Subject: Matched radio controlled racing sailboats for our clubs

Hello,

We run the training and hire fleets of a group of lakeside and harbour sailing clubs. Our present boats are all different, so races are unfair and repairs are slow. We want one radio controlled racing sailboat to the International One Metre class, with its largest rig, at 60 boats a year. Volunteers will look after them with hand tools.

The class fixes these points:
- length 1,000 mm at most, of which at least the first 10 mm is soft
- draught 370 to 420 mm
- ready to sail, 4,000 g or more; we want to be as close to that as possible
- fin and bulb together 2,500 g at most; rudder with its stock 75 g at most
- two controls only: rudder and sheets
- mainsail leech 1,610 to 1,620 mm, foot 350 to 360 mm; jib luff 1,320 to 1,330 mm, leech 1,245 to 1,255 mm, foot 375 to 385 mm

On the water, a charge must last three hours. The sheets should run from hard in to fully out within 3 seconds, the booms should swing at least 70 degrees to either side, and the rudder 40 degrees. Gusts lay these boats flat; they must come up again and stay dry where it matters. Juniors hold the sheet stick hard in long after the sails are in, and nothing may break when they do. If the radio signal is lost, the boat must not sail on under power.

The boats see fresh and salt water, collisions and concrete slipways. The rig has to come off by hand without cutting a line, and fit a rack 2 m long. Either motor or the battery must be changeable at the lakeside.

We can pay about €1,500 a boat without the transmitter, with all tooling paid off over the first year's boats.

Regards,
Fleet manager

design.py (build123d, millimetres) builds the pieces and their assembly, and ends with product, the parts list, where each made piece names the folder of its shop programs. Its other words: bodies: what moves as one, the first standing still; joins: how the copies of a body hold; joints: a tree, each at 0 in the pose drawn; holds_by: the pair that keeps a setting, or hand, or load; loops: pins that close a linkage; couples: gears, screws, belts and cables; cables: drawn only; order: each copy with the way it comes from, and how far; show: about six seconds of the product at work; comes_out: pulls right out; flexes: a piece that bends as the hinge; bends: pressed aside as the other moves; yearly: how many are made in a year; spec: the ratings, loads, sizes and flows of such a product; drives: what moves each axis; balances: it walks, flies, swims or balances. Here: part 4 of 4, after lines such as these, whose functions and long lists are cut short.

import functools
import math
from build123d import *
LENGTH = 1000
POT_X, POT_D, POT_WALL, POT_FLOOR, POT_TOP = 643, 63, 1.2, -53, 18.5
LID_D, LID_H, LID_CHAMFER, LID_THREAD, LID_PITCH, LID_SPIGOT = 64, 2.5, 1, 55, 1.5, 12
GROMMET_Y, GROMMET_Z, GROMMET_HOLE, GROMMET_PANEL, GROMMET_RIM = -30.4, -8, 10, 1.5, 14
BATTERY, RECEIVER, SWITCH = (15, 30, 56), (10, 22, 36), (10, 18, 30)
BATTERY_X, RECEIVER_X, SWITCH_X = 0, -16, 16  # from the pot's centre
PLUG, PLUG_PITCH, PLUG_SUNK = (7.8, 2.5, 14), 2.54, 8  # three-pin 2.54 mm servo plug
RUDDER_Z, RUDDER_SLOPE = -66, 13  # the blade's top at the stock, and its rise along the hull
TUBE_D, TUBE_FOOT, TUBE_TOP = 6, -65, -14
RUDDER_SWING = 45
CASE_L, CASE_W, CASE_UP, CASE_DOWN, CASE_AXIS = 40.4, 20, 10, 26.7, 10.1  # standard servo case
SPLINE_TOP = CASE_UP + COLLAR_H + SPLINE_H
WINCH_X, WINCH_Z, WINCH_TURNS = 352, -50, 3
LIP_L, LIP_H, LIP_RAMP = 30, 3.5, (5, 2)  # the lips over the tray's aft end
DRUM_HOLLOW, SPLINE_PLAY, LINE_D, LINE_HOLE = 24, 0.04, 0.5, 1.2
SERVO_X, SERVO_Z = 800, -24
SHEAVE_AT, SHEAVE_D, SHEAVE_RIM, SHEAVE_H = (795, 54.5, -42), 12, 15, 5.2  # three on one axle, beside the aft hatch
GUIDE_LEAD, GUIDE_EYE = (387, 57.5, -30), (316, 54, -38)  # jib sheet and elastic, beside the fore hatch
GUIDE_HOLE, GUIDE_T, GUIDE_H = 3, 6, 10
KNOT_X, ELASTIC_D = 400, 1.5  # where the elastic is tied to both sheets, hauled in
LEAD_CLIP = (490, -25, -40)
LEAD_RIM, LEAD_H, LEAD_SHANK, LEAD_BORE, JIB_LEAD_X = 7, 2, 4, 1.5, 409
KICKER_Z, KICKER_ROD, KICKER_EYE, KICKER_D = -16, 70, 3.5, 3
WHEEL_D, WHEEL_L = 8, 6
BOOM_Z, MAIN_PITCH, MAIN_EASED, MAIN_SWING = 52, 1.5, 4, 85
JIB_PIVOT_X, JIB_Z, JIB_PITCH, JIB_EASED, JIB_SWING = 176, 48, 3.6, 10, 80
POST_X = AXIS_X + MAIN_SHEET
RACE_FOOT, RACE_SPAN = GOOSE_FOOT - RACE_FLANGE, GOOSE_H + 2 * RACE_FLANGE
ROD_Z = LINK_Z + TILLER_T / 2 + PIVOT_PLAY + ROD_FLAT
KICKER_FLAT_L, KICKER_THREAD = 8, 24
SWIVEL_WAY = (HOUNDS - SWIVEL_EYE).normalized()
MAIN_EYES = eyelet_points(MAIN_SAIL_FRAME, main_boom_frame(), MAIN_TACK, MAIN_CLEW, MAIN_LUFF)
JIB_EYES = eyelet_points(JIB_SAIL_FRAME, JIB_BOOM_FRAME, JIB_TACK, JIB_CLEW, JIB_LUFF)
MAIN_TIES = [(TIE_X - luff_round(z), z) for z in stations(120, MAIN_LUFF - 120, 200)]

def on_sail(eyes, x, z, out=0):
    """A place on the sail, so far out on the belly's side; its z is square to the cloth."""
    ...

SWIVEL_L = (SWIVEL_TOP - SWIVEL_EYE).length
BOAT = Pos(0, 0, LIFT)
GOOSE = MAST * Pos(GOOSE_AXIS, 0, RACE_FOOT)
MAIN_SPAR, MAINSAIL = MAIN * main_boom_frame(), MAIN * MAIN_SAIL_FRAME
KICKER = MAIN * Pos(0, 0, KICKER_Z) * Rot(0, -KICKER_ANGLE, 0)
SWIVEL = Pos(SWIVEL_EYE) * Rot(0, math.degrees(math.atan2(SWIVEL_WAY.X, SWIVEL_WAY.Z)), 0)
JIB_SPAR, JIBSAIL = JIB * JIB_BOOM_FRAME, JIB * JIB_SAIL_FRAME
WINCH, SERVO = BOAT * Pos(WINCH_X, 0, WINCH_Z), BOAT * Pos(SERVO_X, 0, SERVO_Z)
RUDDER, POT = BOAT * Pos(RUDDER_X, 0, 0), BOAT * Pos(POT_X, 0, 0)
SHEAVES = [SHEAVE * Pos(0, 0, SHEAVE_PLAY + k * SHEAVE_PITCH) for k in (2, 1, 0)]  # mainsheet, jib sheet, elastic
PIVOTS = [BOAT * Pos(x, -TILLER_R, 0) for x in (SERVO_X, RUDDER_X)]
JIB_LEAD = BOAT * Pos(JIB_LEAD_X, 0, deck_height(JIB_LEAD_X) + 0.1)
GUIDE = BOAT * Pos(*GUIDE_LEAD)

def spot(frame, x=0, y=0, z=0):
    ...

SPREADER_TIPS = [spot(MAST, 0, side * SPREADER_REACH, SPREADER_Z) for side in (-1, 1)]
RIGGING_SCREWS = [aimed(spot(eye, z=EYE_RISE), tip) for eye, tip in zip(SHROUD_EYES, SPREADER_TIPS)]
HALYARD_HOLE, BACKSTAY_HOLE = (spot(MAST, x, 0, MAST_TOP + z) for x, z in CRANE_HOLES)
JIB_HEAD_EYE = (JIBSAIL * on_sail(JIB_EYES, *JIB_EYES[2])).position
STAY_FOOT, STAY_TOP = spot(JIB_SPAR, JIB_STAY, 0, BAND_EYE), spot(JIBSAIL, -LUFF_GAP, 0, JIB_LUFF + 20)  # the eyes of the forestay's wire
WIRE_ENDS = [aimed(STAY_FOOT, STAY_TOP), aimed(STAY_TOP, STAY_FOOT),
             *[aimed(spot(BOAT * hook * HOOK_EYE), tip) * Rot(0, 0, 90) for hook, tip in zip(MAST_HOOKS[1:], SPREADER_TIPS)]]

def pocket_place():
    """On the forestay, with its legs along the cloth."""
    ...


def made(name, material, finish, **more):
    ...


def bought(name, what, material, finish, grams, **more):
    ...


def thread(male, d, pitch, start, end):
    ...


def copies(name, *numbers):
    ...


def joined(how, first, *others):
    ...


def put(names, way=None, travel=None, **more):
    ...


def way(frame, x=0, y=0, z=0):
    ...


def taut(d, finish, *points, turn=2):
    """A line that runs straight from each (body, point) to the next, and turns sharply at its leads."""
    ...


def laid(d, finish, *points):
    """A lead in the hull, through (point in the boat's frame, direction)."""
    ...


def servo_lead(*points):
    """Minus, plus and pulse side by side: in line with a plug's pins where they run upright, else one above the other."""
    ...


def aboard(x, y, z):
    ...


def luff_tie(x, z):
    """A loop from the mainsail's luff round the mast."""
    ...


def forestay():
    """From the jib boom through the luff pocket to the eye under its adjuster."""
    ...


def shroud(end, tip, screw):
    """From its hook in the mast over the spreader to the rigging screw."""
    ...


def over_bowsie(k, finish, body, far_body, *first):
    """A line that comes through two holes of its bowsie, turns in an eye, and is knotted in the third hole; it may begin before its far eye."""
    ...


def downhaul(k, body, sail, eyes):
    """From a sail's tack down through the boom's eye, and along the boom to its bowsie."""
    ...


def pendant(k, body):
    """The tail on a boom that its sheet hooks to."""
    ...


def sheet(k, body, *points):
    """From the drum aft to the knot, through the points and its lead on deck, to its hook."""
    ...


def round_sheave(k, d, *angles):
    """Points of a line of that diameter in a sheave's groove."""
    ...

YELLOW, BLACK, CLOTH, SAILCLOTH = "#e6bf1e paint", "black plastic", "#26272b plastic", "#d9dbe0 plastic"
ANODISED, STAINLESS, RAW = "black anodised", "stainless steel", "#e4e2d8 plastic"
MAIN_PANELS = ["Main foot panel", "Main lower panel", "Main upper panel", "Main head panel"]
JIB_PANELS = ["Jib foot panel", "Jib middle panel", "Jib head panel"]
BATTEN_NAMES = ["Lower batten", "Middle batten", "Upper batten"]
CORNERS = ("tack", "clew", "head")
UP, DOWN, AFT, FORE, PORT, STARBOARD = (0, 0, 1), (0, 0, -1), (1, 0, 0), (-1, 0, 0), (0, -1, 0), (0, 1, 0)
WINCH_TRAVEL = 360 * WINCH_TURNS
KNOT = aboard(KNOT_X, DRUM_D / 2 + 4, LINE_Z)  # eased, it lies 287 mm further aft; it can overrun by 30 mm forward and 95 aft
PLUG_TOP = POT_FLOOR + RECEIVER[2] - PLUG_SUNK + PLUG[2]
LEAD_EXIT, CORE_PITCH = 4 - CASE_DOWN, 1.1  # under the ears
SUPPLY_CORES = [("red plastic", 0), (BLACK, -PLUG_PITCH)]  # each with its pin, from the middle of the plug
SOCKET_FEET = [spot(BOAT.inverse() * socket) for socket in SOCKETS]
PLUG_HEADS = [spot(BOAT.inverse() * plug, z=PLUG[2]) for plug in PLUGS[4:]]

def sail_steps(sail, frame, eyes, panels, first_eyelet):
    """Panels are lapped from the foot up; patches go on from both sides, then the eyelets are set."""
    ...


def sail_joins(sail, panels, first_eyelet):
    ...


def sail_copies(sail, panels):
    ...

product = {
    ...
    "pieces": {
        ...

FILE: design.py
        **made("Kicker rod", "stainless steel 304", STAINLESS, **thread(True, 3, 0.5, (KICKER_ROD - KICKER_EYE - KICKER_THREAD, 0, 0), (KICKER_ROD - KICKER_EYE, 0, 0))),
        "Kicker screw": {"bought": "ISO7045 M2x4", "finish": STAINLESS}, "Kicker lock nut": {"bought": "ISO4035 M3", "finish": STAINLESS},
        **made("Kicker wheel", "brass C360", "brass", **thread(False, KICKER_D, 0.5, (0, 0, 0), (0, 0, WHEEL_L))),
        "Yoke bolt": {"bought": "ISO7045 M3x16", "finish": STAINLESS}, "Yoke nut": {"bought": "ISO10511 M3", "finish": STAINLESS},
        **made("Counterweight rod", "stainless steel 316", STAINLESS), **made("Counterweight", "brass C360", "nickel"),
        **bought("Swivel cord", "braided polyethylene cord 0.8 mm, 700 N", "cord", "white plastic", 0.1, flexible=True),
        **bought("Split ring", "split ring, inside 6.2 mm, wire 1.2, stainless", "stainless steel", STAINLESS, 0.2),
        **bought("Eyelet", "sail eyelet 2.6 mm, rim 5.5, brass", "brass", "brass", 0.08),
        **{k: v for name in (*MAIN_PANELS, *JIB_PANELS, "Main luff tape", "Jib luff pocket") for k, v in made(name, "PET", SAILCLOTH, flexible=True).items()},
        **made("Jib telltale", "PET", "#252c58 plastic", flexible=True),
        **{k: v for name in BATTEN_NAMES for k, v in made(name, "PET", CLOTH, flexible=True).items()},
        **{k: v for sail in ("Main", "Jib") for corner in CORNERS for k, v in made(f"{sail} {corner} patch", "PET", SAILCLOTH if corner == "tack" else CLOTH, flexible=True).items()},
    },
    "bodies": {
        "hull": ["Hull-1"],
        "winch drum": ["Winch output-1", "Drum-1", "Washer-9", "Output screw-1"],
        "sheave": ["Sheave-1"], "jib sheave": ["Sheave-2"], "elastic sheave": ["Sheave-3"],
        "lid": ["Pot lid-1", "Lid seal-1"],
        "servo arm": ["Servo output-1", "Servo horn-1", "Output screw-2", "Pivot screw-1", "Pivot nut-1"],
        "pushrod": ["Pushrod-1"],
        "rudder": ["Rudder stock-1", "Rudder blade-1", "Rudder washer-1", "Tiller-1", "Tiller screw-1", "Pivot screw-2", "Pivot nut-2"],
        "main": ["Gooseneck shaft-1", "Gooseneck knuckle-1", *copies("Inner race", 1, 2), "Boom pin-1", "Boom fork-1", "Main boom-1", "Boom plug-1", *copies("Boom band", 1, 2, 3),
                 "Kicker rod-1", "Kicker screw-1", "Kicker lock nut-1", "Kicker wheel-1", "Kicker yoke-1", "Yoke bolt-1", "Yoke nut-1", "Kicker band-1", *copies("Bowsie", 4, 6),
                 *copies("Thimble", 1, 2, 3, 10), "Boom slider-1", "Slider screw-1", "Slider nut-1", "Split ring-1", "Hook-6",
                 *copies("Main luff tape", 1, 2), *copies("Eyelet", 1, 2, 3), *sail_copies("Main", MAIN_PANELS), *[f"{name}-1" for name in BATTEN_NAMES]],
        "jib": ["Jib boom-1", *copies("Boom plug", 2, 3), *copies("Boom band", *range(4, 10)), "Counterweight rod-1", "Counterweight-1", "Swivel cord-1",
                *copies("Thimble", *range(4, 10)), "Boom slider-2", "Slider screw-2", "Slider nut-2", "Split ring-2", "Hook-7", *copies("Ferrule", 1, 2),
                "Jib luff pocket-1", *copies("Jib telltale", 1, 2), *copies("Eyelet", 4, 5, 6), *copies("Bowsie", 2, 3, 5, 7), *sail_copies("Jib", JIB_PANELS)],
    },
    "joins": [
        *joined("glue", "Hull-1", "Foredeck-1", "Aft deck-1", "Inwale-1", "Inwale-2", "Bow piece-1", "Transom-1", "Port fin box-1", "Starboard fin box-1",
                "Jib pivot support-1", "Rudder brace-1", "Sheave block-1", "Sheet guide-1", "Servo tray-1"),
        *joined("glue", "Hull-1", *copies("Corrector", 1, 2)),  # on a bead of silicone, which a knife lifts
        *joined("glue", "Foredeck-1", "Inwale-1", "Inwale-2", "Mast well-1", "Jib pivot support-1", "Fore hatch ledge-1", "Fore hatch tape-1", "Sheet lead-3"),
        *joined("glue", "Aft deck-1", "Inwale-1", "Inwale-2", "Transom-1", "Mast well-1", "Backstay pad-1", "Aft hatch ledge-1", "Aft hatch tape-1", "Servo tray-1", "Radio pot-1", "Sheet post-1"),
        *joined("glue", "Mast well-1", "Port fin box-1", "Starboard fin box-1", "Shroud beam-1", "Shroud beam-2", "Winch support-1"),
        *joined("glue", "Port fin box-1", "Starboard fin box-1", "Shroud beam-1", "Winch support-1"),
        *joined("glue", "Starboard fin box-1", "Shroud beam-2", "Winch support-1"),
        ["Bow piece-1", "Bumper-1", "glue"],  # silicone adhesive
        ["Transom-1", "Backstay pad-1", "glue"], ["Transom-1", "Bung-1", "press"],
        ["Fore hatch tape-1", "Fore hatch cover-1", "glue"], ["Aft hatch tape-1", "Aft hatch cover-1", "glue"],  # self-adhesive; peeled off deck and cover to open a hatch
        *joined("glue", "Fin-1", "Fin stud-1", "Bulb stud-1"),  # thread lock, which also keeps the water out
        *joined("glue", "Rudder tube-1", "Rudder brace-1", "Hull-1"), ["Rudder blade-1", "Rudder stock-1", "glue"],
        ["Sheave block-1", "Sheave insert-1", "press"], ["Mast well-1", "Ram insert-1", "press"],  # knurled inserts, melted in
        ["Fore hatch ledge-1", "Sheet lead-3", "glue"], ["Sheet guide-1", "Sheet lead-4", "glue"], ["Winch support-1", "Socket-1", "glue"], ["Servo tray-1", "Socket-2", "glue"],
        *joined("glue", "Sheet post-1", "Servo tray-1", "Sheet lead-1", "Sheet lead-2"),
        *joined("glue", "Radio pot-1", "Pot neck-1", "Pot foam-1", "Pot foam-2"), ["Radio pot-1", "Grommet-1", "snap"],
        *joined("press", "Pot foam-1", "Battery-1", "Receiver-1", "Switch-1"),
        *joined("press", "Receiver-1", *copies("Plug", 1, 2, 3)), ["Switch-1", "Plug-4", "press"], ["Socket-1", "Plug-5", "press"], ["Socket-2", "Plug-6", "press"],  # held by their contact springs
        *joined("glue", "Mast-1", "Mast heel-1", "Masthead plug-1", "Spreader pin-1"), ["Masthead plug-1", "Crane-1", "glue"],
        *joined("glue", "Spreader pin-1", "Spreader-1", "Spreader-2"),
        *joined("linked", "Mast-1", *copies("Hook", 1, 2, 3)),
        *joined("linked", "Hook-4", "Deck eye-1", "Rigging screw-1"), *joined("linked", "Hook-5", "Deck eye-2", "Rigging screw-2"),
        *joined("press", "Gooseneck body-1", "Outer race-1", "Outer race-2"), *joined("press", "Boom pin-1", "Gooseneck knuckle-1", "Gooseneck shaft-1"),
        *joined("glue", "Gooseneck shaft-1", "Inner race-1", "Inner race-2"),  # retaining compound of medium strength, which lets go for a change of races
        *joined("glue", "Main boom-1", "Boom fork-1", "Boom plug-1", "Kicker band-1", *copies("Boom band", 1, 2, 3)),
        *joined("glue", "Jib boom-1", *copies("Boom plug", 2, 3), *copies("Boom band", *range(4, 10))),
        *joined("glue", "Counterweight rod-1", "Boom plug-2", "Counterweight-1"),
        *[[f"Boom band-{k}", f"Thimble-{k}", "crimp"] for k in range(1, 10)], ["Boom fork-1", "Thimble-10", "crimp"],
        ["Main boom-1", "Boom slider-1", "clamp"], ["Jib boom-1", "Boom slider-2", "clamp"],
        *joined("linked", "Swivel cord-1", "Thimble-6", "Deck hook-2"),
        *joined("linked", "Split ring-1", "Eyelet-2", "Boom slider-1"), *joined("linked", "Split ring-2", "Eyelet-5", "Boom slider-2"),
        *sail_joins("Main", MAIN_PANELS, 1), *sail_joins("Jib", JIB_PANELS, 4),
        *[[f"{panel}-1", f"{name}-1", "glue"] for panel, name in zip(MAIN_PANELS[1:], BATTEN_NAMES)],
        *[[f"{panel}-1", tape, "glue"] for panel in MAIN_PANELS for tape in copies("Main luff tape", 1, 2)],
        *joined("glue", "Jib luff pocket-1", *[f"{panel}-1" for panel in JIB_PANELS]), *joined("glue", "Jib middle panel-1", *copies("Jib telltale", 1, 2)),
    ],
    "joints": [
        {"name": "winch", "type": "hinge", "on": "hull", "moves": "winch drum", "at": spot(WINCH, z=SPLINE_TOP), "axis": DOWN, "range": [0, WINCH_TRAVEL]},
        *[{"name": name, "type": "hinge", "on": "hull", "moves": name, "at": spot(place, z=SHEAVE_H / 2), "axis": DOWN}
          for name, place in zip(("sheave", "jib sheave", "elastic sheave"), SHEAVES)],
        {"name": "main boom", "type": "hinge", "on": "hull", "moves": "main", "at": spot(GOOSE, z=RACE_SPAN / 2), "axis": DOWN,
         "range": [-MAIN_SWING - MAIN_EASED, MAIN_SWING - MAIN_EASED], "holds_by": "load"},
        {"name": "jib boom", "type": "hinge", "on": "hull", "moves": "jib", "at": spot(BOAT * SWIVEL, z=SWIVEL_L / 2), "axis": -SWIVEL_WAY,
         "range": [-JIB_SWING - JIB_EASED, JIB_SWING - JIB_EASED], "holds_by": "load", "flexes": "Swivel cord-1"},
        {"name": "pot lid", "type": "screw", "on": "hull", "moves": "lid", "at": spot(POT, z=POT_TOP), "axis": UP, "pitch": LID_PITCH,
         "range": [0, 360 * LID_SPIGOT / LID_PITCH], "comes_out": True, "holds_by": ["Lid seal-1", "Pot neck-1"]},
        {"name": "rudder servo", "type": "hinge", "on": "hull", "moves": "servo arm", "at": spot(SERVO, z=SPLINE_TOP), "axis": UP, "range": [-RUDDER_SWING, RUDDER_SWING]},
        {"name": "pushrod", "type": "hinge", "on": "servo arm", "moves": "pushrod", "at": spot(PIVOTS[0], z=ROD_Z), "axis": UP, "range": [-RUDDER_SWING, RUDDER_SWING]},
        {"name": "rudder", "type": "hinge", "on": "hull", "moves": "rudder", "at": spot(RUDDER, z=(TUBE_FOOT + TUBE_TOP) / 2), "axis": UP, "range": [-RUDDER_SWING, RUDDER_SWING]},
    ],
    "loops": [{"between": ["pushrod", "rudder"], "at": spot(PIVOTS[1], z=ROD_Z), "axis": UP}],
    "couples": [
        {"follows": "main boom", "drive": "winch", "ratio": (MAIN_SWING - MAIN_EASED) / WINCH_TRAVEL, "cable": True},
        {"follows": "jib boom", "drive": "winch", "ratio": (JIB_SWING - JIB_EASED) / WINCH_TRAVEL, "cable": True},
    ],
    "bends": [["Main foot panel-1", "Rigging screw-1"], ["Main foot panel-1", "Rigging screw-2"]],  # on the run the sail lies against the shroud
    "drives": [
        {"joint": "winch", "by": ["Winch case-1", "Winch output-1"], "rated": 0.75, "peak": 2.2, "speed": 460, "brake": False},
        {"joint": "rudder servo", "by": ["Servo case-1", "Servo output-1"], "rated": 0.33, "peak": 1, "speed": 350, "brake": False},
    ],
    # Supply: one rail, 6.6 V from the LiFePO4 pack, 5 A at most (winch 3 A, servo 2 A, receiver 0.05 A), through the switch to the receiver's bus.
    # Winch motor and its multi-turn potentiometer: the driver board in the winch, by its three-core lead (plus, minus, pulse) on plug 5, and an extension to plug 1.
    # Rudder motor and its potentiometer: the driver board in the servo, by its three-core lead on plug 6, and an extension to plug 2.
    # The pack's lead ends on plug 4 and the switch's on plug 3. Every plug has minus on its fore pin and plus on its middle one; the aft pin is the pulse, and empty on these two.
    # The pack's protection board is its fuse. No brake, fan or stop button: the switch cuts both drives, and without signal the receiver eases the sheets and holds the rudder hard over.
    "cables": [
        *[laid(1.2, colour, ((POT_X + 4, pin - 3, POT_FLOOR + BATTERY[2]), UP), ((POT_X + 10 + pin / 2, pin - 3, 8), AFT),
               ((POT_X + SWITCH_X + pin, -4, POT_FLOOR + SWITCH[2] - PLUG_SUNK + PLUG[2]), DOWN)) for colour, pin in SUPPLY_CORES],
        *[laid(1.2, colour, ((POT_X + SWITCH_X - pin, 8, POT_FLOOR + SWITCH[2]), UP), ((POT_X, 19 - pin, -4), FORE), ((POT_X + RECEIVER_X - 4 + pin, 10, -2), (-0.3, -1, 0)),
               ((POT_X + RECEIVER_X + pin, 0, PLUG_TOP), DOWN)) for colour, pin in SUPPLY_CORES],
        *servo_lead(((POT_X + RECEIVER_X, 2 * PLUG_PITCH, PLUG_TOP), UP), ((POT_X + RECEIVER_X + 2, -6, 4), PORT), ((POT_X - 8, -17, -4), (1, -0.6, -0.6)),
             ((POT_X - CORE_PITCH / 2, -26, GROMMET_Z), PORT), ((POT_X - CORE_PITCH / 2, -35, GROMMET_Z), PORT), ((POT_X - 25, -46, -10), FORE), ((555, -36, -32), (-1, 0.2, -0.1)),
             (LEAD_CLIP, FORE), ((420, -30, -56), (-1, 0.1, -0.25)), (SOCKET_FEET[0] + (9, 0, -7), FORE), (SOCKET_FEET[0], UP)),
        *servo_lead((PLUG_HEADS[0], UP), (PLUG_HEADS[0] + (0, -7, 6), PORT), (PLUG_HEADS[0] + (0, -14, -14), DOWN), ((376, -29, -75), (0.6, 0.6, -0.3)),
             ((384, -10, -75), STARBOARD), ((WINCH_X + CASE_AXIS, 0, WINCH_Z + LEAD_EXIT), FORE)),
        *servo_lead(((POT_X + RECEIVER_X, -2 * PLUG_PITCH, PLUG_TOP), UP), ((POT_X + RECEIVER_X + 2, -14, -4), (0.4, -1, 0)), ((POT_X - 5, -19, -10), (1, -0.4, 0)),
             ((POT_X + CORE_PITCH / 2, -26, GROMMET_Z), PORT), ((POT_X + CORE_PITCH / 2, -35, GROMMET_Z), PORT), ((POT_X + 25, -45, -6), AFT), ((725, -34, -26), (1, 0.3, -0.4)),
             (SOCKET_FEET[1] + (-9, 0, -7), AFT), (SOCKET_FEET[1], UP)),
        *servo_lead((PLUG_HEADS[1], UP), (PLUG_HEADS[1] + (0, -7, 6), PORT), (PLUG_HEADS[1] + (0, -14, -12), DOWN), ((SERVO_X - 10, -32, -44), AFT),
             ((SERVO_X + 30, -14, SERVO_Z + LEAD_EXIT), STARBOARD), ((SERVO_X + CASE_AXIS, 0, SERVO_Z + LEAD_EXIT), FORE)),
        # two aerials, on different axes
        laid(0.8, "grey plastic", ((POT_X + RECEIVER_X - 3, -9, POT_FLOOR + RECEIVER[2]), UP), ((POT_X + RECEIVER_X - 5, -9, 10), UP)),
        laid(0.8, "grey plastic", ((POT_X + RECEIVER_X + 3, 9, POT_FLOOR + RECEIVER[2]), UP), ((POT_X - 8, 17, 6), AFT), ((POT_X + 18, 17, 6), AFT)),
        # Both sheets lie side by side on the drum. Each runs aft round its sheave, and ends in a hook, which also stops it at its lead.
        sheet(0, "main", *round_sheave(0, LINE_D, 80, 40, 0, -40), aboard(POST_X, 0, SERVO_Z - 7)),
        sheet(1, "jib", *round_sheave(1, LINE_D, -80, -40, 0, 40, 80), ("hull", spot(GUIDE, GUIDE_T + 2)), ("hull", spot(GUIDE, -LEAD_H - 2)), ("hull", spot(JIB_LEAD, z=-LEAD_SHANK - 2.5))),
        # Braided shock cord, 540 long when slack, keeps the line taut on the drum: it is stretched by 12 to 66 per cent, and touches only its sheave.
        taut(ELASTIC_D, "black rubber", KNOT, *round_sheave(2, ELASTIC_D, -80, -40, 0, 40, 80), aboard(*GUIDE_EYE)),
        pendant(0, "main"), pendant(1, "jib"),
        # standing rigging, halyards and downhauls
        *[shroud(*ends) for ends in zip(WIRE_ENDS[2:], SPREADER_TIPS, RIGGING_SCREWS)], forestay(),
        over_bowsie(0, "grey plastic", "hull", "hull"), over_bowsie(1, "#7a3a3a plastic", "jib", "hull"), over_bowsie(2, "white plastic", "jib", "jib"),
        taut(LINE_D, "white plastic", ("hull", HALYARD_HOLE), ("main", (MAINSAIL * on_sail(MAIN_EYES, *MAIN_EYES[2])).position)),
        taut(LINE_D, "white plastic", ("jib", STAY_TOP), ("jib", JIB_HEAD_EYE)),
        downhaul(5, "main", MAINSAIL, MAIN_EYES), downhaul(6, "jib", JIBSAIL, JIB_EYES),
        *[luff_tie(*tie) for tie in MAIN_TIES],
    ],
    "order": [
        put("Hull-1"),
        put(["Bow piece-1", "Transom-1", "Jib pivot support-1"], UP, 130),
        {"group": "brace", "steps": [put("Rudder brace-1"), put("Rudder tube-1", UP, 60)]},
        put("@brace", UP, 80),
        {"group": "block", "steps": [put("Sheave block-1"), put("Sheave insert-1", DOWN, 12), *[put(name, FORE, 20) for name in copies("Sheave", 3, 2, 1)], put("Sheave screw-1", UP, 30)]},
        {"group": "guide", "steps": [put("Sheet guide-1"), put("Sheet lead-4", FORE, 10)]},
        put("@block", UP, 60), put("@guide", UP, 60),
        {"group": "fin box", "steps": [put("Port fin box-1"), put("Starboard fin box-1", STARBOARD, 20),
                                       *[put(f"Shroud beam-{k}", path=[(3, 0, 0), (0, side * 30, 0)]) for k, side in ((1, -1), (2, 1))],
                                       put("Winch support-1", FORE, 20)]},
        put("@fin box", UP, 130),
        put(copies("Inwale", 1, 2), UP, 30),
        put("Backstay pad-1", FORE, 20),
        {"group": "well", "steps": [put("Mast well-1"), put("Ram insert-1", AFT, 12), put("Mast ram-1", AFT, 16)]},
        put("@well", UP, 80),
        {"group": "winch", "steps": [put("Winch tray-1"), put(["Winch case-1", "Winch output-1"], UP, 40), put(copies("Washer", 1, 2, 3, 4), UP, 15), put(copies("Tapping screw", 1, 2, 3, 4), UP, 15),
                                     put("Drum-1", UP, 10), put("Washer-9", UP, 10), put("Output screw-1", UP, 12)]},
        put("@winch", path=[(-LIP_L - 2, 0, 0), (0, 0, 120)]),
        put("Tapping screw-9", UP, 15),
        {"group": "rudder", "steps": [put("Rudder blade-1"), put("Rudder stock-1", UP, 40), put("Rudder washer-1", UP, 70)]},
        put("@rudder", DOWN, 70),
        {"group": "aft deck", "steps": [put("Aft deck-1"), put(["Aft hatch ledge-1", "Servo tray-1"], DOWN, 20), put(["Radio pot-1", "Sheet post-1"], UP, 90),
                                        put("Sheet lead-2", DOWN, 40), put(["Sheet lead-1", "Pot foam-1"], UP, 80), put("Pot foam-2", UP, 70),
                                        put("Grommet-1", PORT, 10), put("Pot neck-1", UP, 15)]},
        put("@aft deck", UP, 130),
        put(["Servo case-1", "Servo output-1"], UP, 80), put(copies("Washer", 5, 6, 7, 8), UP, 15), put(copies("Tapping screw", 5, 6, 7, 8), UP, 15),
        {"group": "linkage", "steps": [put("Tiller-1"), put("Pushrod-1", UP, 10), put("Pivot screw-2", UP, 10), put("Pivot nut-2", DOWN, 8),
                                       put("Servo horn-1", DOWN, 10), put("Pivot screw-1", UP, 10), put("Pivot nut-1", DOWN, 8)]},
        put("@linkage", path=[(0, 0, 9), (-32, 0, 0), (0, 0, 40)]), put("Output screw-2", UP, 10), put("Tiller screw-1", path=[(-25, 0, 0), (0, 0, 40)]),
        {"group": "foredeck", "steps": [put("Foredeck-1"), put("Fore hatch ledge-1", DOWN, 30), put("Sheet lead-3", UP, 10)]},
        put("@foredeck", UP, 50),
        put("Bumper-1", FORE, 20), put([*copies("Deck eye", 1, 2), *copies("Deck hook", 1, 2)], UP, 15),
        put(["Battery-1", "Receiver-1", "Switch-1"], UP, 80), put(copies("Socket", 1, 2), UP, 100), put(copies("Plug", *range(1, 7)), UP, 12),
        {"group": "keel", "steps": [put("Fin-1"), put("Fin stud-1", UP, 15), put("Bulb stud-1", DOWN, 15),
                                    put("Bulb-1", DOWN, 50), put("Keel washer-2", DOWN, 20), put("Keel nut-2", DOWN, 20)]},
        put("@keel", DOWN, 110), put("Keel washer-1", UP, 15), put("Keel nut-1", UP, 15),
        {"group": "mast", "steps": [
            put("Mast-1"), put("Gooseneck body-1", DOWN, 150), put(copies("Gooseneck screw", 1, 2), PORT, 20), put(copies("Gooseneck nut", 1, 2), STARBOARD, 8),
            put("Mast heel-1", DOWN, 15), put("Masthead plug-1", UP, 15), put("Crane-1", UP, 15), put("Spreader pin-1", PORT, 30), put("Spreader-1", PORT, 20), put("Spreader-2", STARBOARD, 20),
            put(["Outer race-1", "Inner race-1"], DOWN, 10), put(["Outer race-2", "Inner race-2"], UP, 12), put("Gooseneck shaft-1", DOWN, 70), put("Gooseneck knuckle-1", UP, 15),
            {"group": "main boom", "steps": [put("Main boom-1"), *[put(band, way(MAIN_SPAR, x=1), 310) for band in ["Kicker band-1", *copies("Boom band", 1, 3, 2), "Boom slider-1"]],
                                             put("Boom plug-1", way(MAIN_SPAR, x=1), 15), put("Boom fork-1", way(MAIN_SPAR, x=-1), 20),
                                             put([*copies("Thimble", 1, 2, 3, 10), "Slider screw-1"], way(MAIN_SPAR, y=-1), 12), put("Slider nut-1", way(MAIN_SPAR, y=1), 8)]},
            put("@main boom", way(MAIN_SPAR, x=1), 15), put("Boom pin-1", way(MAIN_SPAR, y=-1), 15),
            {"group": "kicker", "steps": [put("Kicker yoke-1"), put("Kicker wheel-1", way(KICKER, y=-1), 12),
                                          {"group": "kicker rod", "steps": [put("Kicker rod-1"), put("Kicker lock nut-1", way(KICKER, x=1), 20)]}, put("@kicker rod", way(KICKER, x=-1), 20)]},
            put("@kicker", way(KICKER, z=-1), 20), put(["Kicker screw-1", "Yoke bolt-1"], way(KICKER, y=-1), 20), put("Yoke nut-1", way(KICKER, y=1), 8)]},
        put("@mast", UP, 150), put(copies("Hook", 1, 2, 3), in_place="threaded"),
        {"group": "mainsail", "steps": [*sail_steps("Main", MAINSAIL, MAIN_EYES, MAIN_PANELS, 1), put([f"{name}-1" for name in BATTEN_NAMES], way(MAINSAIL, y=-1), 30),
                                        put("Main luff tape-1", way(MAINSAIL, y=-1), 30), put("Main luff tape-2", way(MAINSAIL, y=1), 30)]},
        put("@mainsail", way(MAINSAIL, x=1, z=0.3), 60), put("Split ring-1", in_place="opened"),
        {"group": "jib", "steps": [
            put("Jib boom-1"), *[put(band, way(JIB_SPAR, x=1), 400) for band in [*copies("Boom band", 4, 5, 8, 6, 7), "Boom slider-2", "Boom band-9"]],
            put([*copies("Thimble", *range(4, 10)), "Slider screw-2"], way(JIB_SPAR, y=-1), 12), put("Slider nut-2", way(JIB_SPAR, y=1), 8),
            put("Boom plug-2", way(JIB_SPAR, x=-1), 15), put("Boom plug-3", way(JIB_SPAR, x=1), 15),
            put("Counterweight rod-1", way(JIB_SPAR, x=-1), 20), put("Counterweight-1", way(JIB_SPAR, x=-1), 20),
            {"group": "jib sail", "steps": [*sail_steps("Jib", JIBSAIL, JIB_EYES, JIB_PANELS, 4), put("Jib luff pocket-1", way(pocket_place(), x=-1), 15),
                                            put("Jib telltale-1", way(JIBSAIL, y=-1), 30), put("Jib telltale-2", way(JIBSAIL, y=1), 30)]},
            put("@jib sail", UP, 40), put("Split ring-2", in_place="opened")]},
        put("@jib", PORT, 200), put("Swivel cord-1", in_place="tied"),
        put(copies("Rigging screw", 1, 2), UP, 15), put(copies("Hook", 4, 5, 6, 7), in_place="threaded"),
        # Bowsies and ferrules hang on their lines, and are threaded on with them
        put(copies("Bowsie", *range(1, 8)), STARBOARD, 15), put(copies("Ferrule", 1, 2, 3, 4), FORE, 15),
        {"group": "lid", "steps": [put("Pot lid-1"), put("Lid seal-1", DOWN, 14)]},
        put("@lid", UP, 14), put("Bung-1", AFT, 12),
        # The finished boat is weighed; its correctors go in through the hatches.
        *[put(f"Corrector-{k}", path=[(0, 0, 10), (0, 28, 0), (0, 0, 130)]) for k in (1, 2)],
        put(["Fore hatch cover-1", "Aft hatch cover-1"], UP, 8), put(["Fore hatch tape-1", "Aft hatch tape-1"], UP, 8),
    ],
    "show": [
        {"move": {"rudder servo": -35}, "seconds": 0.5},
        {"move": {"winch": WINCH_TRAVEL * 5 / 6, "rudder servo": 0}, "seconds": 2.4},
        {"move": {"rudder servo": 40}, "seconds": 0.6},
        {"move": {"winch": 0, "rudder servo": 0}, "seconds": 2.5},
    ],
    "spec": {
        "size": [LENGTH, None, None], "grams": 4000, "volts": 6.6, "watts": 2, "run_hours": 3,
        "work": [{"drive": "winch", "by": "motor", "out": "main boom", "travel": MAIN_SWING - MAIN_EASED, "newtons": 1200, "rated": 750},
                 {"drive": "rudder servo", "by": "motor", "out": "rudder", "travel": 2 * RUDDER_SWING, "newtons": 200, "rated": 330}],
        # The keel rights the boat with 7 N m at most, which limits what the wind can ask: a shroud, the leech in a gybe, the rudder at 1.5 m/s, the bulb in a knock-down.
        # A gust raises the forestay to 50 N, and the swivel to 64. A sheet that jams stalls the winch at 144 N, twice that on its sheave.
        "loads": [{"on": "Deck eye-2", "newtons": 100, "way": UP}, {"on": "Boom slider-1", "newtons": 14, "way": UP},
                  {"on": "Rudder blade-1", "newtons": 13, "way": STARBOARD, "at": spot(RUDDER, z=RUDDER_Z - 98)}, {"on": "Bulb-1", "newtons": 23, "way": STARBOARD},
                  {"on": "Deck hook-2", "newtons": 64, "way": SWIVEL_WAY}, {"on": "Sheave-1", "newtons": 290, "way": FORE}],
    },
}
